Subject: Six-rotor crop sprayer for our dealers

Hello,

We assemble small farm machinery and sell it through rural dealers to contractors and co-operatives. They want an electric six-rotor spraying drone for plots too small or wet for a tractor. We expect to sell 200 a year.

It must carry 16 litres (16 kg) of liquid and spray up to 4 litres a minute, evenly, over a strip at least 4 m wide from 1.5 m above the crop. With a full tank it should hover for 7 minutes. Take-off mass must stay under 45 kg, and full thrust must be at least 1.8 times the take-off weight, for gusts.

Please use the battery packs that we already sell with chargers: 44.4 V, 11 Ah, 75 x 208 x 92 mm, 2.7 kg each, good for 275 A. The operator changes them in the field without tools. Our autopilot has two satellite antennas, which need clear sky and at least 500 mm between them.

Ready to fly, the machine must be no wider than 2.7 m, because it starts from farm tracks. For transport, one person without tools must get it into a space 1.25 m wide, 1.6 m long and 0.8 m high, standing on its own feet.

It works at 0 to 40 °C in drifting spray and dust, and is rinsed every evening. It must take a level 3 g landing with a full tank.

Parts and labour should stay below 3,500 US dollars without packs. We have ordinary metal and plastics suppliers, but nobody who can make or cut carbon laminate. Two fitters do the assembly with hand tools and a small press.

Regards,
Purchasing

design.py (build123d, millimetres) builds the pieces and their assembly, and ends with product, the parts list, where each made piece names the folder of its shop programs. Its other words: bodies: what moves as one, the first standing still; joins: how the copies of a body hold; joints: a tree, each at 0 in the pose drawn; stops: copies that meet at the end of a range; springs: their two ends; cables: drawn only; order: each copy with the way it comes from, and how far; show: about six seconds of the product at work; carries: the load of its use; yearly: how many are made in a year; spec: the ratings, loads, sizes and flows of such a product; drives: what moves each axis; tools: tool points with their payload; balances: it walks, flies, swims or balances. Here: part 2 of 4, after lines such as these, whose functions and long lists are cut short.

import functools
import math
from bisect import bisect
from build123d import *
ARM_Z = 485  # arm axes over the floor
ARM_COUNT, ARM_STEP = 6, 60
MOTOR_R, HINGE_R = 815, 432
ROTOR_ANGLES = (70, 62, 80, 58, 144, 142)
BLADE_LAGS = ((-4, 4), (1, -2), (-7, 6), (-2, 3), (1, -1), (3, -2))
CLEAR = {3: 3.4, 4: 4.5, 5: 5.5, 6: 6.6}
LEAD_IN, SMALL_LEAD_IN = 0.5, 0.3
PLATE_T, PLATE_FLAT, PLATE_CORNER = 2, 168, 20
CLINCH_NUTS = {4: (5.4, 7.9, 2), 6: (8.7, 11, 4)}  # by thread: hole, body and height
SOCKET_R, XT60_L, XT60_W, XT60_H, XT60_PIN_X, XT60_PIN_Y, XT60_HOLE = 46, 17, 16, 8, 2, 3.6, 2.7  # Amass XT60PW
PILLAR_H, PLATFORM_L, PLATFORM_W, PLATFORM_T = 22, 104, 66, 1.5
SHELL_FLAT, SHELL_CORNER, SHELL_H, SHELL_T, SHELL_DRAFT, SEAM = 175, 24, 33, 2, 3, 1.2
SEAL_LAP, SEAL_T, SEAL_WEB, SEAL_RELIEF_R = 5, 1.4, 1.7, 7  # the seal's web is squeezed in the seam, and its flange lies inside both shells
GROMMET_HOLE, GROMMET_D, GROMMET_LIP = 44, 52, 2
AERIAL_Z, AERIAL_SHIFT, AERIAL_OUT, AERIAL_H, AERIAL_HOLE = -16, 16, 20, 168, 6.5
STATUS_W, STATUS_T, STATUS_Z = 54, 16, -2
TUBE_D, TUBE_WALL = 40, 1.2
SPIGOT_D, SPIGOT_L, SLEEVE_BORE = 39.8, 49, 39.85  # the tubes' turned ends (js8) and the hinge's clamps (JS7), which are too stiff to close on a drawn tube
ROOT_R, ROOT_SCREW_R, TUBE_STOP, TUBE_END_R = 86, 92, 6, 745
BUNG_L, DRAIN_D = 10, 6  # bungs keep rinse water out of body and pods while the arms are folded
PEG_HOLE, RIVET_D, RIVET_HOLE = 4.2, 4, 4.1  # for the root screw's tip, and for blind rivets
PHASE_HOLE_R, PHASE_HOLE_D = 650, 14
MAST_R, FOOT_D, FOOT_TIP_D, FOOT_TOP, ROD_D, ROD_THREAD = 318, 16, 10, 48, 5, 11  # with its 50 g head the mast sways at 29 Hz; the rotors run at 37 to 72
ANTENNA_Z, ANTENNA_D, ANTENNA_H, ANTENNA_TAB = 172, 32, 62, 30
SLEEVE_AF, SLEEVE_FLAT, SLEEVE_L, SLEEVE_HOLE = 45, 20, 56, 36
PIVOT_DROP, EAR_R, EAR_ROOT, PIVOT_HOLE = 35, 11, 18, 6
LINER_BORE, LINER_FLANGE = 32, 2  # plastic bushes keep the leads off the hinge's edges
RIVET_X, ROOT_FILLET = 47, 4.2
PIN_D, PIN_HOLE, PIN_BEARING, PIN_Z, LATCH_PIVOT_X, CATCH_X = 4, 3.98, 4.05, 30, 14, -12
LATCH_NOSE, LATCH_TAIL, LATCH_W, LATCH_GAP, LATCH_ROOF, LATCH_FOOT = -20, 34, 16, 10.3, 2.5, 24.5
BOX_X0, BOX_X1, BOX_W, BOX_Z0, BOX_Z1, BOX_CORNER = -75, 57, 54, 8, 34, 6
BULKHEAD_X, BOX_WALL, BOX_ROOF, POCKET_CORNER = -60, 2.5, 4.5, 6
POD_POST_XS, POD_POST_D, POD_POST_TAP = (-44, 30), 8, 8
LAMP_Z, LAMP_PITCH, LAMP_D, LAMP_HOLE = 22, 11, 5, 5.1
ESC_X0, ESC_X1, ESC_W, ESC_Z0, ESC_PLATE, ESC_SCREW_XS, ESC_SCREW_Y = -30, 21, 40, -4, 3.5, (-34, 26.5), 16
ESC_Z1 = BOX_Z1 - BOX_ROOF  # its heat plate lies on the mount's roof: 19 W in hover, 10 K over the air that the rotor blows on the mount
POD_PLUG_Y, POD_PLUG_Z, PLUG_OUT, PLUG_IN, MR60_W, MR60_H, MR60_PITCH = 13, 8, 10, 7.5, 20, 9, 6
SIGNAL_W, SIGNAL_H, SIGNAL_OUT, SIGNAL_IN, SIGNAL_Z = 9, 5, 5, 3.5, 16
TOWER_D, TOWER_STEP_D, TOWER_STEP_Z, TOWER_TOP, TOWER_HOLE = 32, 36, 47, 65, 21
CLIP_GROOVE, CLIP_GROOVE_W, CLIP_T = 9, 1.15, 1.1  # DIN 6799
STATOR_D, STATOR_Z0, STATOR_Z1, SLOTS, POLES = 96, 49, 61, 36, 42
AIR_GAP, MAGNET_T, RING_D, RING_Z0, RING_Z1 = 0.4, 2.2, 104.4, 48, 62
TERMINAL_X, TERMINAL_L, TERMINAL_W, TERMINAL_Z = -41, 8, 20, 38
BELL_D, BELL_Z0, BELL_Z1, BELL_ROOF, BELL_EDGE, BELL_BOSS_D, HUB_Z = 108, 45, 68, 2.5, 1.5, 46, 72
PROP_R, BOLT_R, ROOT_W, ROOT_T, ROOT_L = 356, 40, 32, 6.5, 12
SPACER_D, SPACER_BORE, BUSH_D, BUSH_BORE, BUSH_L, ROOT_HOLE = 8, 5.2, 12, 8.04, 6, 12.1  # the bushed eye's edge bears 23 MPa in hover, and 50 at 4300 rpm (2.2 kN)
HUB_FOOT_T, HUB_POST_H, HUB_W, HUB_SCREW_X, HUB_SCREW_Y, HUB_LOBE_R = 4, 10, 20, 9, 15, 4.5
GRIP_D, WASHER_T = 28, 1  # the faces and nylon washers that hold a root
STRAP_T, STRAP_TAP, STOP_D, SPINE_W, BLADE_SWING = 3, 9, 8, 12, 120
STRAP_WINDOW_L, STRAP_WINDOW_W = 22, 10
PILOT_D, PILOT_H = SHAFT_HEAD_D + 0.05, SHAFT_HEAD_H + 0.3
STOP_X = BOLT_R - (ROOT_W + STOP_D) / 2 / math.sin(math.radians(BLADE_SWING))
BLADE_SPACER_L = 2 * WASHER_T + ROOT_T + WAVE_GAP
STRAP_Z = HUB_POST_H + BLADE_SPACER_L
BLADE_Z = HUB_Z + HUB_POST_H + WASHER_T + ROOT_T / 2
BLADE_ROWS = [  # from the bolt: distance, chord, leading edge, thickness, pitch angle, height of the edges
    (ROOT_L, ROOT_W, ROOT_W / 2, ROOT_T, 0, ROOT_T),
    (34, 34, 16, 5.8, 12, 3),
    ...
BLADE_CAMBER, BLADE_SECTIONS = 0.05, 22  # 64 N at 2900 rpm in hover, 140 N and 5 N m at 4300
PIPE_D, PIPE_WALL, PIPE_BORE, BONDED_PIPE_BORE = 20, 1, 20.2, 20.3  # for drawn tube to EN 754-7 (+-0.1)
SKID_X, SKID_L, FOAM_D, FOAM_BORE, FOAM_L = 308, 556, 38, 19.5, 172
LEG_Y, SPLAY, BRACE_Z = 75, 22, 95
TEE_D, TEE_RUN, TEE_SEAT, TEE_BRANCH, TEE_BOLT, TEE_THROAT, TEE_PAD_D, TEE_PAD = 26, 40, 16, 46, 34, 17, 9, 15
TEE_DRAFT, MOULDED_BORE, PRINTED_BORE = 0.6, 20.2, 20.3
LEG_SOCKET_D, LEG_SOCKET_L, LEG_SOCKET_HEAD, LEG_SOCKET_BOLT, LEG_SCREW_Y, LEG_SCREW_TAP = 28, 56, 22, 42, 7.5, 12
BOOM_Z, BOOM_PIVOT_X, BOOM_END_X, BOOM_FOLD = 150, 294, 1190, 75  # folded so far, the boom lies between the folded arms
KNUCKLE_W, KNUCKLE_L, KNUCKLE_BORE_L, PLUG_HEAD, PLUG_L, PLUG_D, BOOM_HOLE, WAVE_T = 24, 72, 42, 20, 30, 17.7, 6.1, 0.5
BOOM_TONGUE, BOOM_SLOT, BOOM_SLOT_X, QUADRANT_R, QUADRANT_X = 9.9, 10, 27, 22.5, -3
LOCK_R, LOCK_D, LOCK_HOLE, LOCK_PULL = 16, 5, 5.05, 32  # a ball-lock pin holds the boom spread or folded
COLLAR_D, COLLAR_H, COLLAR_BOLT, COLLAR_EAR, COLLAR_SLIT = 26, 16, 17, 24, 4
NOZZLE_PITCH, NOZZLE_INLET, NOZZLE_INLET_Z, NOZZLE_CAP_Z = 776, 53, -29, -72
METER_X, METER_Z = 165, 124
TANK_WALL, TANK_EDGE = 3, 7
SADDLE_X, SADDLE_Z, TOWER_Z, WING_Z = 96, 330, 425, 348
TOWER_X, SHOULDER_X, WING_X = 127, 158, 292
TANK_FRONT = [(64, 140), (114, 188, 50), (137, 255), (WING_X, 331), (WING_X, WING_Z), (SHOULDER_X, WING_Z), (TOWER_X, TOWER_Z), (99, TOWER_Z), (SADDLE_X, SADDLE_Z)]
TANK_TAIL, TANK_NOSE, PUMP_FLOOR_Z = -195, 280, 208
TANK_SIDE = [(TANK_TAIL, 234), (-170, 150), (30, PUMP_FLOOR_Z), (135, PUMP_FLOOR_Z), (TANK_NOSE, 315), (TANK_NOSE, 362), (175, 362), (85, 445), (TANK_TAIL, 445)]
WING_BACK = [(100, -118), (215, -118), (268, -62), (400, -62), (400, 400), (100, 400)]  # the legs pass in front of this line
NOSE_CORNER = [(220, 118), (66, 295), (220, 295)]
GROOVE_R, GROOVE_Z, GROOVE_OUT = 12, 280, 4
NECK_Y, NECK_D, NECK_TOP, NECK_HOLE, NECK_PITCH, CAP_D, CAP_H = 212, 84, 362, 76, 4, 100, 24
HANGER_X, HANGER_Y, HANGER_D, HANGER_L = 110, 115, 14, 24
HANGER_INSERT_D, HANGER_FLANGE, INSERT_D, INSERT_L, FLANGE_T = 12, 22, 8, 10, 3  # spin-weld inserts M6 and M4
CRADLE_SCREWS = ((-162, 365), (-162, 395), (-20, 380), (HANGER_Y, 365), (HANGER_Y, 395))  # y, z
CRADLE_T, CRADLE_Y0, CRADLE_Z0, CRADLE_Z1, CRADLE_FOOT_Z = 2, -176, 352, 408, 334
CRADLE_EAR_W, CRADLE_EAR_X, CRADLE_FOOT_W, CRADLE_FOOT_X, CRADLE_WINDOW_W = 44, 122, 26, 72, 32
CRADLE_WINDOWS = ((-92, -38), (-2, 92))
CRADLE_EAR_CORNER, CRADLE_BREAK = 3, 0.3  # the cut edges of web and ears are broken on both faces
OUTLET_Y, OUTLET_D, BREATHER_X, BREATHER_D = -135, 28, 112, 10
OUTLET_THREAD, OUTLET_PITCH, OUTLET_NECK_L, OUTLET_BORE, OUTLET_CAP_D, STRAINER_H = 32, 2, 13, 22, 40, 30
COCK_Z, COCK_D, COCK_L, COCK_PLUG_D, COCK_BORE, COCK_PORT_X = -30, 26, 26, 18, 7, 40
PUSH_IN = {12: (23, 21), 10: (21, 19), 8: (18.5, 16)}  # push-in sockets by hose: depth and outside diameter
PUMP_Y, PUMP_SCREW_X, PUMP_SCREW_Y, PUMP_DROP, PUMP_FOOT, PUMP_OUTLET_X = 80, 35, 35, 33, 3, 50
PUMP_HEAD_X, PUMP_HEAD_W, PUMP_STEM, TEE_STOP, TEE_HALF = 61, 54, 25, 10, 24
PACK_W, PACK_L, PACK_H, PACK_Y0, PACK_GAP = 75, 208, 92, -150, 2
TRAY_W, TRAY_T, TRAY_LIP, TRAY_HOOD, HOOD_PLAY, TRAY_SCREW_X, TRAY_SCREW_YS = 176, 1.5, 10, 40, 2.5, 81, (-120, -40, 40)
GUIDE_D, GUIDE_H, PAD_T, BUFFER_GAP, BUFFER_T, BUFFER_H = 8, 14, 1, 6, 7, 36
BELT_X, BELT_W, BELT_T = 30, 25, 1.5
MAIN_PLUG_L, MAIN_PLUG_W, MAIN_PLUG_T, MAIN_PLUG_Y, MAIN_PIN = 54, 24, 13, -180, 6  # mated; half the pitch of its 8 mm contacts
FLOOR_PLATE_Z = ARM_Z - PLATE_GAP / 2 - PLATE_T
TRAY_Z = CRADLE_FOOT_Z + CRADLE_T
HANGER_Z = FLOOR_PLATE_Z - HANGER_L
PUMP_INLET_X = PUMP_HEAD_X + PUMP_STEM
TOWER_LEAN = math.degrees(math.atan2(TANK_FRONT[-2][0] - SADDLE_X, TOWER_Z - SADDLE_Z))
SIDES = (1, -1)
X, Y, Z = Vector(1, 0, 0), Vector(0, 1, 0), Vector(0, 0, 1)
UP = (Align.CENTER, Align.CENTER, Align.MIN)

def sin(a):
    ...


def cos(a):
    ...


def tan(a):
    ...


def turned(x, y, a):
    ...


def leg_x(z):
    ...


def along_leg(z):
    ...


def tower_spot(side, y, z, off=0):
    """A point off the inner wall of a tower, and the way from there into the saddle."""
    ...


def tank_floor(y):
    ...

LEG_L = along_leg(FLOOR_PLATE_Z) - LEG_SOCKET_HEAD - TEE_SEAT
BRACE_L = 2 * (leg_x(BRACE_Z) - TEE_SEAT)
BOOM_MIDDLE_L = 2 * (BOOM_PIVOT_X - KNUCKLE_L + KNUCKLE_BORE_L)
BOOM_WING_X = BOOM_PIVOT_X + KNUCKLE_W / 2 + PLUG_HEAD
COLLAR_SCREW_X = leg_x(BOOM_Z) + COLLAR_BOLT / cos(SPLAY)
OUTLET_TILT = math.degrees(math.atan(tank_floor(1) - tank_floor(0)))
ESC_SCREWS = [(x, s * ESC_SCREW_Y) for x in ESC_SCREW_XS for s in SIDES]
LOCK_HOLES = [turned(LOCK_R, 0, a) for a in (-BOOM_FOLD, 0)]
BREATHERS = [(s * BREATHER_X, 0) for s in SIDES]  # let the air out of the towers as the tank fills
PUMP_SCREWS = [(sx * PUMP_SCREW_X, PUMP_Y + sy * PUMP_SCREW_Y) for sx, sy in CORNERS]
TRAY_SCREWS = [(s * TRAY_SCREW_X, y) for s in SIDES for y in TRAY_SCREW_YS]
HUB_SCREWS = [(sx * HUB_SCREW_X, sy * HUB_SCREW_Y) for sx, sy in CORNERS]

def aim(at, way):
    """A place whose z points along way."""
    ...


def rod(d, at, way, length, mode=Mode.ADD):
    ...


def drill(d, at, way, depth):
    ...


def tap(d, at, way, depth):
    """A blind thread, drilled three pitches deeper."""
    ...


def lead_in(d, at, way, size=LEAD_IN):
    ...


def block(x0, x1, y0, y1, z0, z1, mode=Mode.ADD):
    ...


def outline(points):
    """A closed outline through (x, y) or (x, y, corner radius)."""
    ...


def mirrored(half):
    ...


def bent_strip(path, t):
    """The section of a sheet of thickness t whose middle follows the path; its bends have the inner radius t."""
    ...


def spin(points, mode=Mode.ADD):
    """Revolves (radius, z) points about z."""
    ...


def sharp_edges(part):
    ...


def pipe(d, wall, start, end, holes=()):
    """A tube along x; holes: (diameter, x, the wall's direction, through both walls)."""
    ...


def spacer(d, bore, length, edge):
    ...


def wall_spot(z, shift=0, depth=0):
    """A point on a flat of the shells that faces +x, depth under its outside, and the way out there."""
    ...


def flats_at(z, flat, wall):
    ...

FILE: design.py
def make_propeller_hub():
    with BuildPart() as hub:
        with BuildSketch() as foot:
            SlotCenterToCenter(2 * BOLT_R, HUB_W)
            with Locations((BOLT_R, 0), (-BOLT_R, 0)):
                Circle(GRIP_D / 2)
            RectangleRounded(2 * (HUB_SCREW_X + HUB_LOBE_R), 2 * (HUB_SCREW_Y + HUB_LOBE_R), HUB_LOBE_R)
            fillet([v for v in foot.vertices() if abs(abs(v.Y) - HUB_W / 2) < 0.01], ROOT_FILLET)
        extrude(amount=HUB_FOOT_T)
        with BuildSketch() as spine:
            with Locations((BOLT_R, 0), (-BOLT_R, 0)):
                Circle(GRIP_D / 2)
            SlotCenterToCenter(2 * BOLT_R, SPINE_W)
            fillet([v for v in spine.vertices() if 1 < abs(v.Y) and abs(v.X) < BOLT_R], ROOT_FILLET)
        extrude(amount=HUB_POST_H)
        for s in SIDES:
            rod(STOP_D, X * s * STOP_X, Z, STRAP_Z)  # carries the strap and ends the blade's swing
            tap(4, (s * STOP_X, 0, STRAP_Z), -Z, STRAP_TAP)
            drill(5, X * s * BOLT_R, Z, HUB_POST_H)
        for x, y in HUB_SCREWS:
            drill(CLEAR[3], (x, y, 0), Z, HUB_FOOT_T)
        drill(PILOT_D, (0, 0, 0), Z, PILOT_H)  # pilots on the shaft's head
    return hub.part


def make_hub_strap():
    with BuildPart() as strap:
        with BuildSketch():
            SlotCenterToCenter(2 * BOLT_R, HUB_W)
            with Locations((BOLT_R, 0), (-BOLT_R, 0)):
                Circle(GRIP_D / 2)
                Circle(SPACER_BORE / 2, mode=Mode.SUBTRACT)
            with Locations((STOP_X, 0), (-STOP_X, 0)):
                Circle(CLEAR[4] / 2, mode=Mode.SUBTRACT)
            SlotOverall(STRAP_WINDOW_L, STRAP_WINDOW_W, mode=Mode.SUBTRACT)
        extrude(amount=STRAP_T)
    return strap.part


def make_blade_spacer():
    """The blade's bush swings on it, and the blade's bolt is tightened on it."""
    return spacer(SPACER_D, SPACER_BORE, BLADE_SPACER_L, SMALL_LEAD_IN)


def blade_rows():
    """Rows at even steps, on curves through the given ones that never overshoot them."""
    xs = [row[0] for row in BLADE_ROWS]
    rates = [[(v - u) / (b[0] - a[0]) for u, v in zip(a, b)] for a, b in zip(BLADE_ROWS, BLADE_ROWS[1:])]
    slopes = [[1, 0, 0, 0, 0, 0], *([2 * p * q / (p + q) if p * q > 0 else 0 for p, q in zip(a, b)] for a, b in zip(rates, rates[1:])), rates[-1]]
    rows = []
    for i in range(BLADE_SECTIONS):
        x = xs[0] + (xs[-1] - xs[0]) * i / (BLADE_SECTIONS - 1)
        k = min(bisect(xs, x), len(xs) - 1) - 1
        h = xs[k + 1] - xs[k]
        t = (x - xs[k]) / h
        rows.append([(1 + 2 * t) * (1 - t) ** 2 * a + t * (1 - t) ** 2 * h * p + t * t * (3 - 2 * t) * b + t * t * (t - 1) * h * q
                     for a, b, p, q in zip(BLADE_ROWS[k], BLADE_ROWS[k + 1], slopes[k], slopes[k + 1])])
    return rows


def aerofoil(row, hand, side):
    """Points from the leading to the trailing edge: side 1 is the upper face, -1 the lower, 0 the camber line."""
    x, chord, lead, thick, pitch, land = row
    camber = BLADE_CAMBER * chord * (1 - land / thick)
    points = []
    for u in (0, 0.04, 0.12, 0.25, 0.45, 0.65, 0.85, 1):
        y = lead - u * chord * cos(pitch)
        fullness = 2.6 * math.sqrt(u) * (1 - u)
        points.append(Vector(x, hand * y, y * tan(pitch) + 4 * camber * u * (1 - u) + side * (land + (thick - land) * fullness) / 2))
    return points


def curve(points):
    return Edge.make_spline(points, parameters=[0, 0.06, 0.15, 0.28, 0.47, 0.66, 0.85, 1])


def blade(hand):
    """About its bolt, along x; hand 1 turns anticlockwise."""
    sections = []
    for row in blade_rows():
        upper, lower = aerofoil(row, hand, 1), aerofoil(row, hand, -1)
        sections.append(Face(Wire([curve(upper), Edge.make_line(upper[-1], lower[-1]), curve(lower), Edge.make_line(lower[0], upper[0])])))
    with BuildPart() as wing:
        loft(sections)
        with BuildSketch():
            Circle(ROOT_W / 2)
            Rectangle(ROOT_L, ROOT_W, align=(Align.MIN, Align.CENTER))
            Circle(ROOT_HOLE / 2, mode=Mode.SUBTRACT)
        extrude(amount=ROOT_T / 2, both=True)
    return wing.part


def make_anticlockwise_blade():
    return blade(1)


def make_clockwise_blade():
    return blade(-1)


# ---- Landing gear and boom; tubes lie along x
LEG = (PIPE_D, PIPE_WALL, TEE_SEAT, TEE_SEAT + LEG_L,
       [(CLEAR[3], TEE_BOLT, Z, True), (CLEAR[3], along_leg(FLOOR_PLATE_Z) - LEG_SOCKET_BOLT, Y, True)])
REAR_LEG = (*LEG[:4], LEG[4] + [(CLEAR[3], along_leg(BRACE_Z), Y, True)])
SKID = (PIPE_D, PIPE_WALL, -SKID_L / 2, SKID_L / 2, [(CLEAR[3], s * LEG_Y, Z, True) for s in SIDES])
BRACE = (PIPE_D, PIPE_WALL, -BRACE_L / 2, BRACE_L / 2, [(CLEAR[3], s * (leg_x(BRACE_Z) - TEE_BOLT), Y, True) for s in SIDES])
BOOM_MIDDLE = (PIPE_D, PIPE_WALL, -BOOM_MIDDLE_L / 2, BOOM_MIDDLE_L / 2, [])
BOOM_WING = (PIPE_D, PIPE_WALL, BOOM_WING_X, BOOM_END_X, [])
FOAM = (FOAM_D, (FOAM_D - FOAM_BORE) / 2, 0, FOAM_L, [])


def make_front_leg():
    return pipe(*LEG)


def make_rear_leg():
    return pipe(*REAR_LEG)


def make_skid():
    return pipe(*SKID)


def make_brace():
    return pipe(*BRACE)


def make_boom_middle():
    return pipe(*BOOM_MIDDLE)


def make_boom_wing():
    return pipe(*BOOM_WING)


def make_skid_sleeve():
    return pipe(*FOAM)


def tee_bores(angle, bore, draft):
    """The room for the tube that runs through along x, in two halves, and for the one that ends in the branch."""
    way, flare = Vector(cos(angle), sin(angle), 0), TEE_RUN * tan(draft)
    seat = outline([(0, 0), (bore / 2, 0), (bore / 2 + flare, TEE_RUN), (0, TEE_RUN)])
    throat = outline([(0, -TEE_SEAT), (TEE_THROAT / 2 - flare, -TEE_SEAT), (TEE_THROAT / 2, 0), (0, 0)])
    runs = [revolve(aim((0, 0, 0), s * X) * (Plane.XZ * seat), Axis.X) for s in SIDES]
    return *runs, revolve(aim(way * TEE_SEAT, way) * (Plane.XZ * (seat + throat)), Axis((0, 0, 0), way)) - runs


def tee(angle, bore, draft):
    way, bores = Vector(cos(angle), sin(angle), 0), tee_bores(angle, bore, draft)
    with BuildPart() as fitting:
        rod(TEE_D + 0.4, X * (TEE_SEAT * cos(angle) / 2 - TEE_RUN / 2), X, TEE_RUN)
        rod(TEE_D, (0, 0, 0), way, TEE_BRANCH)
        for at in (Vector(), way * TEE_BOLT):
            for s in SIDES:
                with Locations(aim(at + Z * s * PIPE_D / 2, s * Z)):
                    Cone(TEE_PAD_D / 2, TEE_PAD_D / 2 - 0.4, TEE_PAD - PIPE_D / 2, align=UP)
            drill(CLEAR[3], at - Z * TEE_D, Z, 2 * TEE_D)
        for room in bores:
            add(room, mode=Mode.SUBTRACT)
    return fitting.part


def make_skid_tee():
    return tee(90, MOULDED_BORE, TEE_DRAFT)


def make_brace_tee():
    return tee(90 - SPLAY, PRINTED_BORE, 0)


def make_leg_socket():
    """Along the leg, down from the middle of the mitred face that lies on the bottom plate."""
    upright = Vector(sin(SPLAY), 0, cos(SPLAY))
    with BuildPart() as socket:
        rod(LEG_SOCKET_D, -Z * LEG_SOCKET_L, Z, LEG_SOCKET_L + LEG_SOCKET_D / 2)
        split(bisect_by=Plane((0, 0, 0), z_dir=upright), keep=Keep.BOTTOM)
        drill(PIPE_BORE, -Z * LEG_SOCKET_HEAD, -Z, LEG_SOCKET_L)
        lead_in(PIPE_BORE, -Z * LEG_SOCKET_L, Z)
        drill(CLEAR[3], (0, -LEG_SOCKET_D, -LEG_SOCKET_BOLT), Y, 2 * LEG_SOCKET_D)
        for s in SIDES:
            tap(5, Y * s * LEG_SCREW_Y, -upright, LEG_SCREW_TAP)
    return socket.part


def make_leg_collar():
    """A slit collar; the screw that shuts it also holds the boom."""
    with BuildPart() as collar:
        with BuildSketch():
            add(outline([(-COLLAR_D / 2, -COLLAR_D / 2, 12), (COLLAR_EAR, -COLLAR_D / 2, 2), (COLLAR_EAR, COLLAR_D / 2, 2), (-COLLAR_D / 2, COLLAR_D / 2, 12)]))
            Circle(PIPE_BORE / 2, mode=Mode.SUBTRACT)
            Rectangle(COLLAR_EAR, COLLAR_SLIT, align=(Align.MIN, Align.CENTER), mode=Mode.SUBTRACT)
        extrude(amount=COLLAR_H / 2, both=True)
        drill(CLEAR[5], (COLLAR_BOLT, -COLLAR_D / 2, 0), Y, COLLAR_D)
    return collar.part


def make_boom_knuckle():
    """Its tongue is a quadrant with a hole for each end of the fold; the two faces of its shoulder are the stops."""
    h, far = KNUCKLE_W / 2, 2 * QUADRANT_R
    knee = h * tan((90 - BOOM_FOLD) / 2)
    body = outline([(-KNUCKLE_L, -h), (-h, -h), (-h, knee, ROOT_FILLET), ((h - knee) * tan(90 - BOOM_FOLD) - h, h), (-KNUCKLE_L, h)])
    with BuildSketch() as quadrant:
        add(outline([(-far, h), (far, h), (far, -far), (QUADRANT_X, -far), (QUADRANT_X, -h, ROOT_FILLET), (-far, -h)]))
        Circle(QUADRANT_R, mode=Mode.INTERSECT)
    with BuildPart() as knuckle:
        extrude(body, h, both=True)
        extrude(quadrant.sketch, BOOM_TONGUE / 2, both=True)
        drill(BOOM_HOLE, -Z * h, Z, KNUCKLE_W)
        for x, y in LOCK_HOLES:
            drill(LOCK_HOLE, (x, y, -h), Z, KNUCKLE_W)
        drill(BONDED_PIPE_BORE, -X * KNUCKLE_L, X, KNUCKLE_BORE_L)
        lead_in(BONDED_PIPE_BORE, -X * KNUCKLE_L, X)
        drill(5, (COLLAR_SCREW_X - BOOM_PIVOT_X, -h, 0), Y, KNUCKLE_W)
    return knuckle.part


def make_boom_plug():
    """A fork: its square corner stops the boom straight, its round one lets it fold forward, and the lobe carries the lock pin."""
    h, end = KNUCKLE_W / 2, KNUCKLE_W / 2 + PLUG_HEAD
    cheek = outline([(-h, -h), (QUADRANT_X, -h, ROOT_FILLET), (QUADRANT_X, -QUADRANT_R, 5), (h, -QUADRANT_R, 5), (QUADRANT_R, -h, 5), (end, -h), (end, h), (-h, h, h)])
    slot = outline([(-end, -BOOM_SLOT / 2), (BOOM_SLOT_X, -BOOM_SLOT / 2, ROOT_FILLET), (BOOM_SLOT_X, BOOM_SLOT / 2, ROOT_FILLET), (-end, BOOM_SLOT / 2)])
    with BuildPart() as plug:
        extrude(cheek, h, both=True)
        extrude(Plane.XZ * slot, end, both=True, mode=Mode.SUBTRACT)
        drill(BOOM_HOLE, -Z * h, Z, KNUCKLE_W)
        drill(LOCK_HOLE, (*LOCK_HOLES[0], -h), Z, KNUCKLE_W)
        rod(PLUG_D, X * end, X, PLUG_L)
        chamfer(plug.edges().sort_by(Axis.X)[-1], LEAD_IN)
    return plug.part


# ---- Tank
TOWER_SPOTS = [tower_spot(s, y, z) for s in SIDES for y, z in CRADLE_SCREWS]
TANK_HOLES = ([(HANGER_INSERT_D, at, -out) for at, out in TOWER_SPOTS]  # for the spin-weld fittings
              + [(BREATHER_D, Vector(x, y, TOWER_Z), -Z) for x, y in BREATHERS]
              + [(INSERT_D, Vector(x, y, PUMP_FLOOR_Z), Z) for x, y in PUMP_SCREWS]
              + [(NECK_HOLE, Vector(0, NECK_Y, SADDLE_Z), -Z), (OUTLET_D, Vector(0, OUTLET_Y, tank_floor(OUTLET_Y)), Z.rotate(Axis.X, OUTLET_TILT))])


@functools.cache
def tank_skin():
    lean = (SHOULDER_X - TOWER_X) / (TOWER_Z - WING_Z)
    with BuildPart() as leg_room:
        extrude(Plane.XZ * outline([(TOWER_X + lean * TOWER_Z, 0), (TOWER_X, TOWER_Z), (400, TOWER_Z), (400, 0)]), 400, both=True)
        extrude(outline(WING_BACK), TOWER_Z, mode=Mode.INTERSECT)
        extrude(outline(NOSE_CORNER), TOWER_Z + 1)
        mirror(about=Plane.YZ)
    with BuildPart() as skin:
        extrude(Plane.XZ * outline(mirrored(TANK_FRONT)), 400, both=True)
        extrude(Plane.YZ * outline(TANK_SIDE), 400, both=True, mode=Mode.INTERSECT)
        add(leg_room.part, mode=Mode.SUBTRACT)
        fillet(sharp_edges(skin.part), TANK_EDGE)
    return skin.part


def tank_form(wall):
    """The tank's outside, or the room wall under it."""
    skin = tank_skin()
    with BuildPart() as form:
        add(skin.solid().offset_3d([], -wall) if wall else skin)
        with Locations((0, TANK_TAIL - GROOVE_OUT, GROOVE_Z)):  # drains the saddle
            Cylinder(GROOVE_R + wall, SADDLE_Z - GROOVE_Z + 1, align=UP, rotation=(0, 0, -90), mode=Mode.SUBTRACT)
            Sphere(GROOVE_R + wall, rotation=(0, 0, -90), mode=Mode.SUBTRACT)
    return form.part


def make_tank():
    outside, room = tank_form(0), tank_form(TANK_WALL)
    with BuildPart() as tank:
        add(outside)
        add(room, mode=Mode.SUBTRACT)
        for d, at, way in TANK_HOLES:
            drill(d, at - way, way, TANK_WALL + 2)
    return tank.part


def make_tank_hanger():
    return spacer(HANGER_D, CLEAR[6], HANGER_L, LEAD_IN)


def cradle_path():
    """The middle of the right cradle's sheet, as (x, z): foot, web along the tower, ear."""
    spot, _ = tower_spot(1, 0, SADDLE_Z, FLANGE_T + CRADLE_T / 2)
    low, high = CRADLE_FOOT_Z + CRADLE_T / 2, HANGER_Z - CRADLE_T / 2
    return [(CRADLE_FOOT_X, low), *((spot.X + (z - spot.Z) * tan(TOWER_LEAN), z) for z in (low, high)), (CRADLE_EAR_X, high)]


def cradle_side(low=SADDLE_Z, high=FLOOR_PLATE_Z):
    """Its outline as (y, z), with the feet drawn on down to low and the ears up to high."""
    ear, foot, nose = CRADLE_EAR_W / 2, CRADLE_FOOT_W / 2, HANGER_Y + CRADLE_EAR_W / 2
    feet = [p for y in TRAY_SCREW_YS for p in ((y - foot, CRADLE_Z0, 3), (y - foot, low), (y + foot, low), (y + foot, CRADLE_Z0, 3))]
    tip = (high, CRADLE_EAR_CORNER)
    ears = [(nose, *tip), (HANGER_Y - ear, *tip), (HANGER_Y - ear, CRADLE_Z1, 6), (ear - HANGER_Y, CRADLE_Z1, 6), (ear - HANGER_Y, *tip), (-nose, *tip), (-nose, CRADLE_Z1, 6)]
    with BuildSketch() as side:
        add(outline([(CRADLE_Y0, CRADLE_Z0, 6), *feet, (nose, CRADLE_Z0, 6), *ears, (CRADLE_Y0, CRADLE_Z1, 6)]))
        for y0, y1 in CRADLE_WINDOWS:
            with Locations(((y0 + y1) / 2, (CRADLE_Z0 + CRADLE_Z1) / 2)):
                RectangleRounded(y1 - y0, CRADLE_WINDOW_W, 10, mode=Mode.SUBTRACT)
    return side.sketch


def cradle(side):
    """Hangs from the frame by its ears. Its feet carry the battery tray; its web carries the tank on five screws in shear,
    so that the inserts bear on the edges of their holes (2 MPa in a 3 g landing) and their welds only seal."""
    section, web = bent_strip(cradle_path(), CRADLE_T), cradle_side()
    with BuildPart() as plate:
        extrude(Plane.XZ * section, -CRADLE_Y0 + 1, both=True)
        extrude(Plane.YZ * web, CRADLE_EAR_X + 1, mode=Mode.INTERSECT)
        fillet(plate.edges().filter_by(Axis.Z).group_by(Axis.X)[-1], CRADLE_EAR_CORNER)
        for at, out in TOWER_SPOTS[:len(CRADLE_SCREWS)]:
            drill(CLEAR[6], at, out, FLANGE_T + CRADLE_T + 1)
        for s in SIDES:
            drill(CLINCH_NUTS[6][0], (HANGER_X, s * HANGER_Y, HANGER_Z), -Z, CRADLE_T)
        for y in TRAY_SCREW_YS:
            drill(CLINCH_NUTS[4][0], (TRAY_SCREW_X, y, TRAY_Z), -Z, CRADLE_T)
        if side < 0:
            mirror(about=Plane.YZ, mode=Mode.REPLACE)
    return plate.part


def make_right_cradle():
    return cradle(1)


def make_left_cradle():
    return cradle(-1)


TRAY_TAIL, TRAY_NOSE = PACK_Y0 - PAD_T - TRAY_T / 2, PACK_Y0 + PACK_L + BUFFER_GAP + TRAY_T / 2
HOOD_Z = TRAY_T + PAD_T + PACK_H + HOOD_PLAY + TRAY_T / 2
TRAY_PATH = [(TRAY_TAIL, TRAY_T + TRAY_LIP), (TRAY_TAIL, TRAY_T / 2), (TRAY_NOSE, TRAY_T / 2), (TRAY_NOSE, HOOD_Z), (TRAY_NOSE - TRAY_HOOD, HOOD_Z)]


def tray_openings():
    """In its floor, as (x, y), and in its front wall, as (x, z)."""
    with BuildSketch() as floor:
        with Locations((0, PACK_Y0 + PACK_L / 2)), GridLocations(PACK_W + PACK_GAP, 64, 2, 3):
            RectangleRounded(54, 50, 8)
        with Locations(*TRAY_SCREWS):
            Circle(CLEAR[4] / 2)
    with BuildSketch() as wall:
        with Locations((0, (BUFFER_H + HOOD_Z) / 2)), GridLocations(PACK_W + PACK_GAP, 0, 2, 1):
            RectangleRounded(54, 34, 8)
    return floor.sketch, wall.sketch


def make_battery_tray():
    """The packs slide under its hood, against the buffers on its front wall, and drop behind its lip."""
    section, (floor, wall) = bent_strip(TRAY_PATH, TRAY_T), tray_openings()
    with BuildPart() as tray:
        extrude(Plane.YZ * section, TRAY_W / 2, both=True)
        extrude(floor, TRAY_T, mode=Mode.SUBTRACT)
        extrude(Plane.XZ.offset(-TRAY_NOSE) * wall, TRAY_T, both=True, mode=Mode.SUBTRACT)
    return tray.part


# ---- Bought: fasteners, to their standards
SHOULDER_END = SLEEVE_FLAT + 9.5


def key_socket(across, top, depth):
    extrude(Pos(0, 0, top) * hexagon(across), -depth, mode=Mode.SUBTRACT)


def hexagon(across):
    return outline([turned(across / 2 / cos(30), 0, 60 * k) for k in range(6)])


@functools.cache
def cap_screw(d, length):
    head, key = {3: (5.5, 2.5), 4: (7, 3), 5: (8.5, 4), 6: (10, 5)}[d]
    with BuildPart() as screw:
        spin([(0, -length), (0.38 * d, -length), (d / 2, 0.12 * d - length), (d / 2, 0), (head / 2, 0), (head / 2, 0.9 * d), (0.45 * head, d), (0, d)])
        key_socket(key, d, 0.55 * d)
    return screw.part


@functools.cache
def button_screw(d, length):
    head, key = {3: (5.7, 2), 4: (7.6, 2.5), 5: (9.5, 3), 6: (10.5, 4)}[d]
    high = 0.55 * d
    with BuildPart() as screw:
        spin([(0, -length), (0.38 * d, -length), (d / 2, 0.12 * d - length), (d / 2, 0), (head / 2, 0), (head / 2, 0.15 * high), (0.4 * head, 0.6 * high), (0.24 * head, high), (0, high)])
        key_socket(key, high, 0.6 * high)
    return screw.part


@functools.cache
def lock_nut(d):
    across, metal, high = {3: (5.5, 2.4, 4), 5: (8, 4.7, 6.2), 6: (10, 5.2, 7)}[d]
    with BuildPart() as nut:
        extrude(hexagon(across), metal)
        with Locations(Z * metal):
            Cone(0.47 * across, 0.4 * across, high - metal, align=UP)
        drill(d, (0, 0, 0), Z, high)
    return nut.part


def ring(bore, outside, z0, z1):
    with BuildPart() as part:
        rod(outside, Z * z0, Z, z1 - z0)
        drill(bore, Z * z0, Z, z1 - z0)
    return part.part


def make_motor_screw():
    with BuildPart() as screw:
        spin([(0, -12), (1.6, -12), (2, -11.6), (2, -2.48), (4.48, 0), (0, 0)])
        key_socket(2.5, 0, 1.6)
    return screw.part


def lock_pin(d, grip, knob):
    """A ball-lock pin, its handle above z = 0; the balls at its tip and the button's spring are not drawn"""
    r, (across, high) = (d - 0.04) / 2, knob
    with BuildPart() as pin:
        spin([(0, -grip - d), (r - LEAD_IN, -grip - d), (r, 1 - grip - d), (r, 0), (0.8 * d, 0), (0.8 * d, high / 2), (across / 2, 0.6 * high),
              (across / 2, high, 1), (d / 2, high), (d / 2, high + 2), (0, high + 2)])
    return pin.part


def make_hinge_liner():
    """From the butting face along z; the tube holds its flange on the seat."""
    r, end = LINER_BORE / 2, TUBE_STOP + LINER_FLANGE
    with BuildPart() as liner:
        spin([(r, LEAD_IN, 1.5), (SLEEVE_HOLE / 2, LEAD_IN), (SLEEVE_HOLE / 2, TUBE_STOP), (SPIGOT_D / 2, TUBE_STOP), (SPIGOT_D / 2, end), (r, end, 1.5)])
    return liner.part


def make_pivot_bolt():
    """ISO 7379: the tongue turns on the ground shoulder, which ends inside the fork, so that the nut draws the cheeks together."""
    shoulder = (PIVOT_HOLE - 0.04) / 2
    with BuildPart() as screw:
        spin([(0, -SHOULDER_END), (2, -SHOULDER_END), (2.5, 0.5 - SHOULDER_END), (2.5, -SLEEVE_FLAT), (shoulder, -SLEEVE_FLAT), (shoulder, 0), (5, 0), (5, 4), (4.5, 4.5), (0, 4.5)])
        key_socket(3, 4.5, 2.5)
    return screw.part


def blind_rivet(outside):
    """ISO 15977, 4 x 8, as set through a sleeve of this size and the arm's tube: it fills its hole, and its bulb lies behind the wall."""
    r, bulb = RIVET_HOLE / 2, 0.7 * RIVET_D
    grip = outside / 2 - math.sqrt((TUBE_D / 2 - TUBE_WALL) ** 2 - bulb ** 2)
    with BuildPart() as rivet:
        spin([(1.1, -grip - 2.5), (r, -grip - 2.5), (bulb, -grip - 1), (bulb, -grip), (r, -grip), (r, 0), (RIVET_D, 0), (RIVET_D, 0.3), (0.6 * RIVET_D, 1), (1.1, 1.3)])
    return rivet.part


@functools.cache
def clinch_nut(d):
    hole, body, high = CLINCH_NUTS[d]
    with BuildPart() as nut:
        spin([(d / 2, -0.9), (hole / 2, -0.9), (hole / 2, 0), (body / 2, 0), (body / 2, high), (d / 2, high)])
    return nut.part


def make_latch_pin():
    with BuildPart() as pin:
        Cylinder(PIN_D / 2, LATCH_W, align=UP)
        chamfer(pin.edges().filter_by(GeomType.CIRCLE), 0.4)
    return pin.part


def make_shaft_clip():
    with BuildPart() as clip:
        add(ring(CLIP_GROOVE, 18.5, 0, CLIP_T))
        block(0, 10, -3.8, 3.8, 0, CLIP_T, Mode.SUBTRACT)
    return clip.part


def make_pillar():
    with BuildPart() as pillar:
        extrude(hexagon(5.5), PILLAR_H)
        rod(3, (0, 0, 0), -Z, 8)
        drill(3, Z * PILLAR_H, -Z, 9)
    return pillar.part


def weld_insert(size, d, flange):
    """Blind, so that the tank stays tight; its flange lies on z = 0."""
    with BuildPart() as insert:
        spin([(0, -INSERT_L - 2), (d / 2, -INSERT_L - 2, 1), (d / 2, 0), (flange / 2, 0), (flange / 2, FLANGE_T), (size / 2, FLANGE_T), (size / 2, -INSERT_L), (0, -INSERT_L)])
    return insert.part


def make_tube_plug():
    r = PIPE_D / 2
    with BuildPart() as plug:
        spin([(0, 3), (r, 3, 2), (r, 0), (r - PIPE_WALL + 0.25, 0), (r - PIPE_WALL + 0.25, -10), (r - 2, -12), (r - 3, -12), (r - 3, 0), (0, 0)])
    return plug.part


def make_arm_grommet():
    """About the tube, z outward from the shell's seam."""
    r, root, lip, back = TUBE_D / 2, GROMMET_HOLE / 2, GROMMET_D / 2, -SHELL_T - 1.5
    with BuildPart() as grommet:
        spin([(r, back - GROMMET_LIP), (lip - 2, back - GROMMET_LIP), (lip - 2, back), (root, back), (root, 0), (lip, 0), (lip, GROMMET_LIP, 1), (r, GROMMET_LIP)])
    return grommet.part


def grommet(hole, *bores, lip=1.5, lean=0):
    """In a wall 2 thick, from z = 0; bores: (diameter, x, y), each tight on what passes it, which may lean."""
    r, way = hole / 2, Z.rotate(Axis.Y, -lean)
    with BuildPart() as rubber:
        spin([(0, -1.5), (r + lip, -1.5), (r + lip, 0), (r, 0), (r, PLATE_T), (r + lip, PLATE_T), (r + lip, PLATE_T + 1.5), (0, PLATE_T + 1.5)])
        for d, x, y in bores:
            drill(d, Vector(x, y, PLATE_T / 2) - way * hole, way, 2 * hole)
    return rubber.part

def make_seam_seal():
    """A T section from one arm's grommet to the next: its web fills the seam, and its flange stands inside both shells."""
    wall = SHELL_FLAT - SHELL_T / cos(SHELL_DRAFT)
    rings = [flats_at(z, wall - abs(z) * tan(SHELL_DRAFT), SHELL_T) for z in (-SEAL_LAP, 0, SEAL_LAP)]
    web, room = flats_at(0, SHELL_FLAT, 0), flats_at(0, wall - SEAL_T, SHELL_T + SEAL_T)
    sector = outline([(0, 0), (2 * SHELL_FLAT, 0), turned(2 * SHELL_FLAT, 0, ARM_STEP)])
    with BuildPart() as seal:
        loft(rings, ruled=True)
        extrude(web, SEAL_WEB / 2, both=True)
        extrude(room, SEAL_LAP + 1, both=True, mode=Mode.SUBTRACT)
        extrude(sector, SEAL_LAP + 1, both=True, mode=Mode.INTERSECT)
        for a in (0, ARM_STEP):
            drill(GROMMET_HOLE, (0, 0, 0), X.rotate(Axis.Z, a), 2 * SHELL_FLAT)
    return seal.part


def make_phase_grommet():
    """About the tube's axis; its lips follow the wall."""
    lip, r = 1.2, TUBE_D / 2
    with BuildPart() as grommet:
        rod(PHASE_HOLE_D + 3, (0, 0, 0), Z, r + lip)
        add(pipe(TUBE_D + 2 * lip, TUBE_WALL + 2 * lip, -r, r), mode=Mode.INTERSECT)
        add(pipe(TUBE_D, TUBE_WALL, -r, r, [(PHASE_HOLE_D, 0, Z, False)]), mode=Mode.SUBTRACT)
        drill(PHASE_HOLE_D - 3, (0, 0, 0), Z, TUBE_D)
    return grommet.part


def bung(bores):
    """Along x in an arm's tube, drawn as squeezed; each bore is tight on its lead."""
    with BuildPart() as rubber:
        rod(TUBE_D - 2 * TUBE_WALL, (0, 0, 0), X, BUNG_L)
        for d, y, z in bores:
            drill(d, (0, y, z), X, BUNG_L)
    return rubber.part


# ---- Bought: drives
def make_stator():
    with BuildPart() as stator:
        spin([(TOWER_D / 2 + 0.02, TOWER_STEP_Z), (19, TOWER_STEP_Z), (19, 54), (34, 54), (34, STATOR_Z0), (37, STATOR_Z0), (37, STATOR_Z1), (34, STATOR_Z1),
              (34, 56), (19, 56), (19, STATOR_Z1), (TOWER_D / 2 + 0.02, STATOR_Z1)])
        with BuildSketch(Plane.XY.offset(STATOR_Z0)):  # teeth
            with PolarLocations(42, SLOTS):
                Rectangle(11.2, 3)
        extrude(amount=STATOR_Z1 - STATOR_Z0)
        with BuildSketch(Plane.XY.offset(STATOR_Z0 - 3)):  # coils
            with PolarLocations(42, SLOTS):
                Rectangle(8, 6)
        extrude(amount=STATOR_Z1 - STATOR_Z0 + 6)
        with BuildSketch(Plane.XY.offset(BOX_Z1 + 1)):
            with Locations((TERMINAL_X, 0)):
                RectangleRounded(TERMINAL_L, TERMINAL_W, 3)
        extrude(amount=STATOR_Z0 - BOX_Z1 - 3)
    return stator.part


def make_magnet_ring():
    inner = STATOR_D / 2 + AIR_GAP
    with BuildPart() as rotor:
        add(ring(2 * (inner + MAGNET_T), RING_D, RING_Z0, RING_Z1))
        with BuildSketch(Plane.XY.offset(STATOR_Z0)):
            with PolarLocations(inner, POLES):
                Rectangle(MAGNET_T + 0.2, 6, align=(Align.MIN, Align.CENTER))
        extrude(amount=STATOR_Z1 - STATOR_Z0)
    return rotor.part


POD_SOCKETS = {  # the plug's section, how far it goes in and stands out, and its place on the speed controller
    "Pod plug": (XT60_W, XT60_H, PLUG_IN, PLUG_OUT, [Plane((ESC_X0, POD_PLUG_Y, POD_PLUG_Z), Z, -X)]),
    "Phase plug": (MR60_W, MR60_H, PLUG_IN, PLUG_OUT, [Plane((ESC_X0, -POD_PLUG_Y, POD_PLUG_Z), Z, -X)]),
    "Signal plug": (SIGNAL_W, SIGNAL_H, SIGNAL_IN, SIGNAL_OUT, [Plane((ESC_X0, 0, SIGNAL_Z), Y, -X), Plane((ESC_X1, POD_PLUG_Y, SIGNAL_Z), Y, X)]),
}


def make_speed_controller():
    """Its heat plate is screwed flat to the mount's roof, on thermal paste; every lead has a keyed socket."""
    under, (x0, x1) = ESC_Z1 - ESC_PLATE, ESC_SCREW_XS
    with BuildPart() as unit:
        block(ESC_X0, ESC_X1, -ESC_W / 2, ESC_W / 2, ESC_Z0, under)
        with BuildSketch(Plane.XY.offset(under)):
            with Locations(((x0 + x1) / 2, 0)):
                RectangleRounded(x1 - x0 + 8, ESC_W + 2, 4)
            with Locations((POD_POST_XS[1], 0)):
                Circle(POD_POST_D / 2 + 1, mode=Mode.SUBTRACT)
            with Locations(*ESC_SCREWS):
                Circle(CLEAR[3] / 2, mode=Mode.SUBTRACT)
        extrude(amount=ESC_PLATE)
        for width, thick, depth, _, places in POD_SOCKETS.values():
            for place in places:
                extrude(place * keyed(width - 2, thick - 2), -depth - LEAD_IN, mode=Mode.SUBTRACT)
    return unit.part


def pod_plug(name):
    width, thick, depth, out, _ = POD_SOCKETS[name]
    with BuildPart() as plug:
        extrude(keyed(width, thick), out)
        extrude(keyed(width - 1.96, thick - 1.96), -depth)
    return plug.part


def make_pod_lamp():
    back = BOX_X1 - BOX_WALL
    with BuildPart() as lamp:
        block(back - 4, back, -16, 16, LAMP_Z - 4, LAMP_Z + 4)
        for k in (-1, 0, 1):
            rod(LAMP_D, (back, k * LAMP_PITCH, LAMP_Z), X, BOX_WALL + 2)
        fillet(lamp.edges().group_by(Axis.X)[-1], 1.8)
    return lamp.part


def make_pump():
    """Hangs from z = 0; inlet toward +x, outlet toward -y."""
    z = -PUMP_DROP
    with BuildPart() as pump:
        with BuildSketch():
            RectangleRounded(2 * PUMP_SCREW_X + 12, 2 * PUMP_SCREW_Y + 12, 6)
            with GridLocations(2 * PUMP_SCREW_X, 2 * PUMP_SCREW_Y, 2, 2):
                Circle(CLEAR[4] / 2, mode=Mode.SUBTRACT)
        extrude(amount=-PUMP_FOOT)
        block(-30, 30, -12, 12, z, -PUMP_FOOT)
        rod(52, (-42, 0, z), X, 62)
        with BuildSketch(Plane.YZ.offset(15)):
            with Locations((0, z)):
                RectangleRounded(PUMP_HEAD_W, PUMP_HEAD_W, 10)
        extrude(amount=PUMP_HEAD_X - 15)
        rod(12, (PUMP_HEAD_X, 0, z), X, PUMP_STEM)
        rod(10, (PUMP_OUTLET_X, -PUMP_HEAD_W / 2, z), -Y, PUMP_STEM)
        drill(8, (PUMP_INLET_X, 0, z), -X, PUMP_INLET_X - PUMP_OUTLET_X + 4)
        drill(6, (PUMP_OUTLET_X, 0, z), -Y, PUMP_HEAD_W / 2 + PUMP_STEM)
        drill(8.1, (-42, 0, z), X, 30)
    return pump.part


def make_pump_rotor():
    with BuildPart() as rotor:
        rod(46, (-42.5, 0, -PUMP_DROP), -X, 18)
        chamfer(rotor.edges().sort_by(Axis.X)[0], 2)
        rod(8, (-42.5, 0, -PUMP_DROP), X, 30)
        for k in range(6):
            y, z = turned(14, 0, 60 * k)
            drill(7, (-60.5, y, z - PUMP_DROP), X, 4)
    return rotor.part


# ---- Bought: liquid
def make_hose_tee():
    (deep, wide), (run_deep, run_wide) = PUSH_IN[10], PUSH_IN[8]
    with BuildPart() as fitting:
        rod(run_wide, -X * TEE_HALF, X, 2 * TEE_HALF)
        rod(wide - 4, (0, 0, 0), Y, TEE_STOP)
        rod(wide, Y * (TEE_STOP - 1), Y, deep + 1)
        drill(10, Y * TEE_STOP, Y, deep)
        drill(5.5, (0, 0, 0), Y, TEE_STOP)
        drill(6, -X * TEE_HALF, X, 2 * TEE_HALF)
        for s in SIDES:
            drill(8, X * s * TEE_HALF, -s * X, run_deep)
    return fitting.part


def make_hose_coupling():
    """Its stop for the pump's inlet lies at z = 0."""
    deep, wide = PUSH_IN[12]
    with BuildPart() as fitting:
        spin([(6, -deep), (wide / 2, -deep, 1), (wide / 2, deep + 2, 1), (6, deep + 2), (6, 2), (4.5, 2), (4.5, 0), (6, 0)])
    return fitting.part


def make_outlet_neck():
    """Its flange lies under the tank's floor, at z = 0."""
    r, bore = OUTLET_THREAD / 2, OUTLET_BORE / 2
    with BuildPart() as neck:
        spin([(bore, TANK_WALL), (OUTLET_D / 2, TANK_WALL), (OUTLET_D / 2, 0), (r + 6, 0), (r + 6, -FLANGE_T), (r, -FLANGE_T), (r, -OUTLET_NECK_L), (bore, -OUTLET_NECK_L)])
    return neck.part


def make_tank_outlet():
    """Screws off the neck with its strainer, whose windows carry 0.3 mm gauze. Its cock feeds the pump (+x), shuts, or drains the tank (-x)."""
    r, seat, (deep, wide), cock = OUTLET_CAP_D / 2, -OUTLET_NECK_L, PUSH_IN[12], Z * COCK_Z
    strainer = OUTLET_BORE / 2 - 1
    with BuildPart() as outlet:
        spin([(0, COCK_Z), (8, COCK_Z), (8, seat - 3), (r, seat - 3, 1), (r, -FLANGE_T - 1), (OUTLET_THREAD / 2, -FLANGE_T - 1), (OUTLET_THREAD / 2, seat),
              (strainer, seat), (strainer, STRAINER_H, 2), (0, STRAINER_H)])
        rod(COCK_D, cock - Y * COCK_L / 2, Y, COCK_L)
        rod(wide, cock, X, COCK_PORT_X)
        rod(12, cock, -X, COCK_PORT_X - 8)
        drill(2 * strainer - 4, Z * seat, Z, STRAINER_H - seat - 2)
        drill(COCK_BORE, cock, Z, -COCK_Z)
        drill(COCK_BORE, cock - X * COCK_PORT_X, X, 2 * COCK_PORT_X)
        drill(12, cock + X * COCK_PORT_X, -X, deep)
        drill(COCK_PLUG_D, cock - Y * COCK_L / 2, Y, COCK_L - 2)
        for z in (7, 15, 23):
            for across in (X, Y):
                drill(7, Z * z - across * r, across, 2 * r)
    return outlet.part


def make_cock_plug():
    """An L port, drawn open to the pump; its handle faces the tail."""
    cock, face = Z * COCK_Z, -COCK_L / 2
    with BuildPart() as plug:
        rod(COCK_PLUG_D + 0.02, cock + Y * face, Y, COCK_L - 2)
        block(-11, 11, face - 8, face, COCK_Z - 2.5, COCK_Z + 2.5)
        for port in (X, Z):
            drill(COCK_BORE, cock - port * 2, port, COCK_D)
    return plug.part


def make_flow_meter():
    """Clipped on the brace, which runs along x; so does the liquid."""
    z = METER_Z - BRACE_Z
    with BuildPart() as meter:
        rod(PIPE_D + 5, -X * 10, X, 20)
        with BuildSketch(Plane.XZ):
            with Locations((0, z)):
                RectangleRounded(32, 38, 5)
        extrude(amount=12, both=True)
        rod(16, (-24, 0, z), X, 48)
        drill(12, (-24, 0, z), X, 48)
        drill(PIPE_D, -X * 20, X, 40)
    return meter.part


def make_nozzle_body():
    """Hangs from its clamp ring on the boom; the anti-drip valve points to -x."""
    valve = Vector(-cos(20), 0, -sin(20))
    with BuildPart() as nozzle:
        rod(PIPE_D + 10, -X * 12, X, 24)
        rod(20, -Z * PIPE_D / 2, -Z, -NOZZLE_CAP_Z - PIPE_D / 2)
        rod(11, (-NOZZLE_INLET, 0, NOZZLE_INLET_Z), X, 2 * NOZZLE_INLET)
        for s in SIDES:
            rod(14, (s * NOZZLE_INLET, 0, NOZZLE_INLET_Z), -s * X, 10)
        rod(18, -Z * 48, valve, 22)
        extrude(aim(valve * 22 - Z * 48, valve) * outline([turned(15 - 2 * (k % 2), 0, 22.5 * k) for k in range(16)]), 20)
        drill(PIPE_D, -X * 20, X, 40)
        drill(8, (-NOZZLE_INLET, 0, NOZZLE_INLET_Z), X, 2 * NOZZLE_INLET)
        drill(5, Z * NOZZLE_INLET_Z, -Z, 50)
    return nozzle.part


def make_nozzle_cap():
    z = NOZZLE_CAP_Z
    with BuildPart() as cap:
        spin([(2.5, z), (14, z), (14, z - 16, 3), (9, z - 19), (7, z - 26), (0.75, z - 26), (0.75, z - 20), (2.5, z - 18)])
        for s in SIDES:
            block(s * 12, s * 17, -1.5, 1.5, z - 13, z - 1)
    return cap.part


def make_port_plug():
    with BuildPart() as plug:
        spin([(0, -14), (4, -14), (4, 0), (6, 0), (6, 5, 1), (0, 5)])
    return plug.part


def make_filler_neck():
    r, top = NECK_D / 2, NECK_TOP - SADDLE_Z
    with BuildPart() as neck:
        spin([(r - 9, -TANK_WALL), (NECK_HOLE / 2, -TANK_WALL), (NECK_HOLE / 2, 0), (CAP_D / 2, 0), (CAP_D / 2, FLANGE_T, 1), (r, FLANGE_T), (r, top, 1), (r - 9, top)])
    return neck.part


def make_breather():
    """Its flange lies on z = 0; the membrane under the cap passes air and no liquid."""
    r = BREATHER_D / 2
    with BuildPart() as vent:
        spin([(2, -TANK_WALL - 2), (r, -TANK_WALL - 2, 1), (r, 0), (r + 2, 0), (r + 2, FLANGE_T), (r, FLANGE_T), (r, 8, 2), (0, 8), (0, 5), (2, 5)])
    return vent.part


def make_tank_cap():
    """Its seal lies on the neck at z = 0; the valve covers its two air holes from inside."""
    r = CAP_D / 2
    with BuildPart() as cap:
        spin([(1.5, 0), (NECK_D / 2, 0), (NECK_D / 2, 4 - CAP_H), (r - 3, 4 - CAP_H), (r - 3, 4, 3), (1.5, 4)])
        with BuildSketch(Plane.XY.offset(4 - CAP_H)):
            with PolarLocations(r - 3, 12):
                Circle(3)
        extrude(amount=CAP_H - 4)
        for s in SIDES:
            drill(3, X * s * 5.5, Z, 4)
    return cap.part


def make_cap_valve():
    """The pump's suction lifts its umbrella, and liquid presses that shut. The duckbill at the end of its hollow stem opens outward at 100 mbar;
    a full tank, 20 degrees nose down, puts 7 on it."""
    with BuildPart() as valve:
        spin([(0.7, -2.5), (4, -2), (10, -0.6), (10, 0), (1.5, 0), (1.5, 4), (2.5, 4), (1, 7), (0, 7), (0, 6), (0.7, 4)])
    return valve.part


# ---- Bought: electrics
def case(length, width, height, corner=4):
    with BuildPart() as unit:
        with BuildSketch():
            RectangleRounded(length, width, corner)
        extrude(amount=height)
        chamfer(unit.faces().sort_by(Axis.Z)[-1].edges(), 1)
    return unit.part


def make_status_lamp():
    with BuildPart() as lamp:
        add(case(STATUS_W, STATUS_W, STATUS_T, 2))
        drill(7, Z * STATUS_T, -Z, 1)
    return lamp.part


def make_status_lens():
    with BuildPart() as lens:
        spin([(0, STATUS_T - 1), (3.5, STATUS_T - 1), (3.5, STATUS_T + 1, 1.5), (0, STATUS_T + 1)])
    return lens.part


def make_antenna():
    with BuildPart() as antenna:
        spin([(0, 0), (ANTENNA_D / 2 - 2, 0), (ANTENNA_D / 2, 2), (ANTENNA_D / 2, ANTENNA_H, 3), (0, ANTENNA_H)])
        with BuildSketch():
            SlotCenterPoint((ANTENNA_TAB / 2 - 5, 0), (ANTENNA_TAB - 10, 0), 20)
            with Locations((ANTENNA_TAB - 7, 0)):
                Circle(3, mode=Mode.SUBTRACT)
        extrude(amount=1.5)
        rod(7, -X * 10, -Z, 6)
        drill(ROD_D, (0, 0, 0), Z, ROD_THREAD)
    return antenna.part


def make_aerial():
    """Its bulkhead socket passes the lower shell along x; the whip stands upright when fitted."""
    up = Vector(-sin(SHELL_DRAFT), 0, cos(SHELL_DRAFT))
    with BuildPart() as aerial:
        rod(10, (0, 0, 0), X, AERIAL_OUT)
        rod(6, (0, 0, 0), -X, 8)
        rod(14, X * AERIAL_OUT - up * 8, up, 48)
        with Locations(aim(X * AERIAL_OUT + up * 40, up)):
            Cone(7, 2.5, AERIAL_H - 40, align=UP)
    return aerial.part


def make_aerial_nut():
    with BuildPart() as nut:
        extrude(hexagon(8), 2)
        drill(6, (0, 0, 0), Z, 2)
    return nut.part


def keyed(width, thick):
    """The outline of an XT plug: two corners are cut, so that it goes in one way."""
    w, t, cut = width / 2, thick / 2, thick / 3
    return outline([(-w, -t), (w - cut, -t), (w, cut - t), (w, t - cut), (w - cut, t), (-w, t)])


def make_arm_socket():
    with BuildPart() as socket:
        extrude(Plane.YZ * keyed(XT60_W, XT60_H), XT60_L)
        extrude(Plane.YZ.offset(XT60_L) * keyed(XT60_W - 2, XT60_H - 2), -8, mode=Mode.SUBTRACT)
    return socket.part


def make_arm_plug():
    with BuildPart() as plug:
        extrude(Plane.YZ.offset(XT60_L) * keyed(XT60_W, XT60_H), 10)
        extrude(Plane.YZ.offset(XT60_L) * keyed(XT60_W - 1.96, XT60_H - 1.96), -7.5)
    return plug.part


def make_battery_plug():
    w, t = MAIN_PLUG_W / 2, MAIN_PLUG_T / 2
    with BuildPart() as plug:
        extrude(keyed(MAIN_PLUG_W, MAIN_PLUG_T), MAIN_PLUG_L / 2, both=True)
        for z in (-16, -12, -8, 8):  # grip ribs and the joint of the two halves
            for s in SIDES:
                block(2 - w, w - 5, s * t, s * (t - 0.6), z, z + 1.5, Mode.SUBTRACT)
    return plug.part


def make_balance_plug():
    with BuildPart() as plug:
        Box(12, 6, 26)
        for s in SIDES:  # keys
            block(-5, 5, -4, -3, s * 10, s * 11)
    return plug.part


def make_battery():
    with BuildPart() as pack:
        Box(PACK_W, PACK_L, PACK_H, align=(Align.CENTER, Align.MIN, Align.MIN))
        fillet(pack.edges(), 5)
    return pack.part


def make_battery_pad():
    """Under a pack, and up the tray's lip."""
    with BuildPart() as pad:
        extrude(Plane.YZ * outline([(-PAD_T, TRAY_LIP), (-PAD_T, 0, TRAY_T), (PACK_L, 0), (PACK_L, PAD_T), (0, PAD_T), (0, TRAY_LIP)]), PACK_W / 2, both=True)
    return pad.part


def make_battery_buffer():
    with BuildPart() as buffer:
        Box(PACK_W - 10, BUFFER_T, BUFFER_H, align=(Align.CENTER, Align.MAX, Align.MIN))
    return buffer.part


def make_battery_strap():
    """Lengthwise round a pack, the tray and its hood. It stays on the tray, and is closed on the pack's tail face, in the open."""
    tail, nose, hood, top = TRAY_TAIL - TRAY_T / 2, TRAY_NOSE + TRAY_T / 2, HOOD_Z + TRAY_T / 2, TRAY_T + PAD_T + PACK_H

    def loop(out):
        bend = 2 * TRAY_T + out
        return outline([(tail - out, -out, bend), (nose + out, -out, bend), (nose + out, hood + out, bend), (TRAY_PATH[-1][0], hood + out),
                        (PACK_Y0 - out, top + out, 5 + out), (tail - out, TRAY_PATH[0][1])])
    outside, inside = loop(BELT_T), loop(0)
    with BuildPart() as strap:
        extrude(Plane.YZ * outside, BELT_W / 2, both=True)
        extrude(Plane.YZ * inside, BELT_W / 2, both=True, mode=Mode.SUBTRACT)
    return strap.part


# ---- Where each copy stands
def within(frames, *places):
    return [frame * place for frame in frames for place in places]


def on_wall(angle, z, shift, depth=0):
    spot, out = wall_spot(z, shift, depth)
    return Pos(0, 0, ARM_Z) * Rot(0, 0, angle) * aim(spot, out)


def leg_way(s):
    return Vector(-s * sin(SPLAY), 0, cos(SPLAY))


def on_leg(s, y, z, x_dir, z_dir):
    return Plane((s * leg_x(z), y, z), x_dir, z_dir).location


def leg_out(s):
    return Vector(s * cos(SPLAY), 0, sin(SPLAY))


ARMS = [Pos(0, 0, ARM_Z) * Rot(0, 0, k * ARM_STEP) for k in range(ARM_COUNT)]
HINGES = within(ARMS, Pos(HINGE_R, 0, 0))
PODS = within(ARMS, Pos(MOTOR_R, 0, 0))
ROTORS = [pod * Rot(0, 0, ROTOR_ANGLES[k] - k * ARM_STEP) for k, pod in enumerate(PODS)]
HUBS = within(ROTORS, Pos(0, 0, HUB_Z))
BLADES = [[rotor * Rot(0, 0, 180 * i) * Pos(BOLT_R, 0, BLADE_Z) * Rot(0, 0, lag) for i, lag in enumerate(lags)] for rotor, lags in zip(ROTORS, BLADE_LAGS)]
MASTS = within(ARMS[::3], Pos(MAST_R, 0, 0))
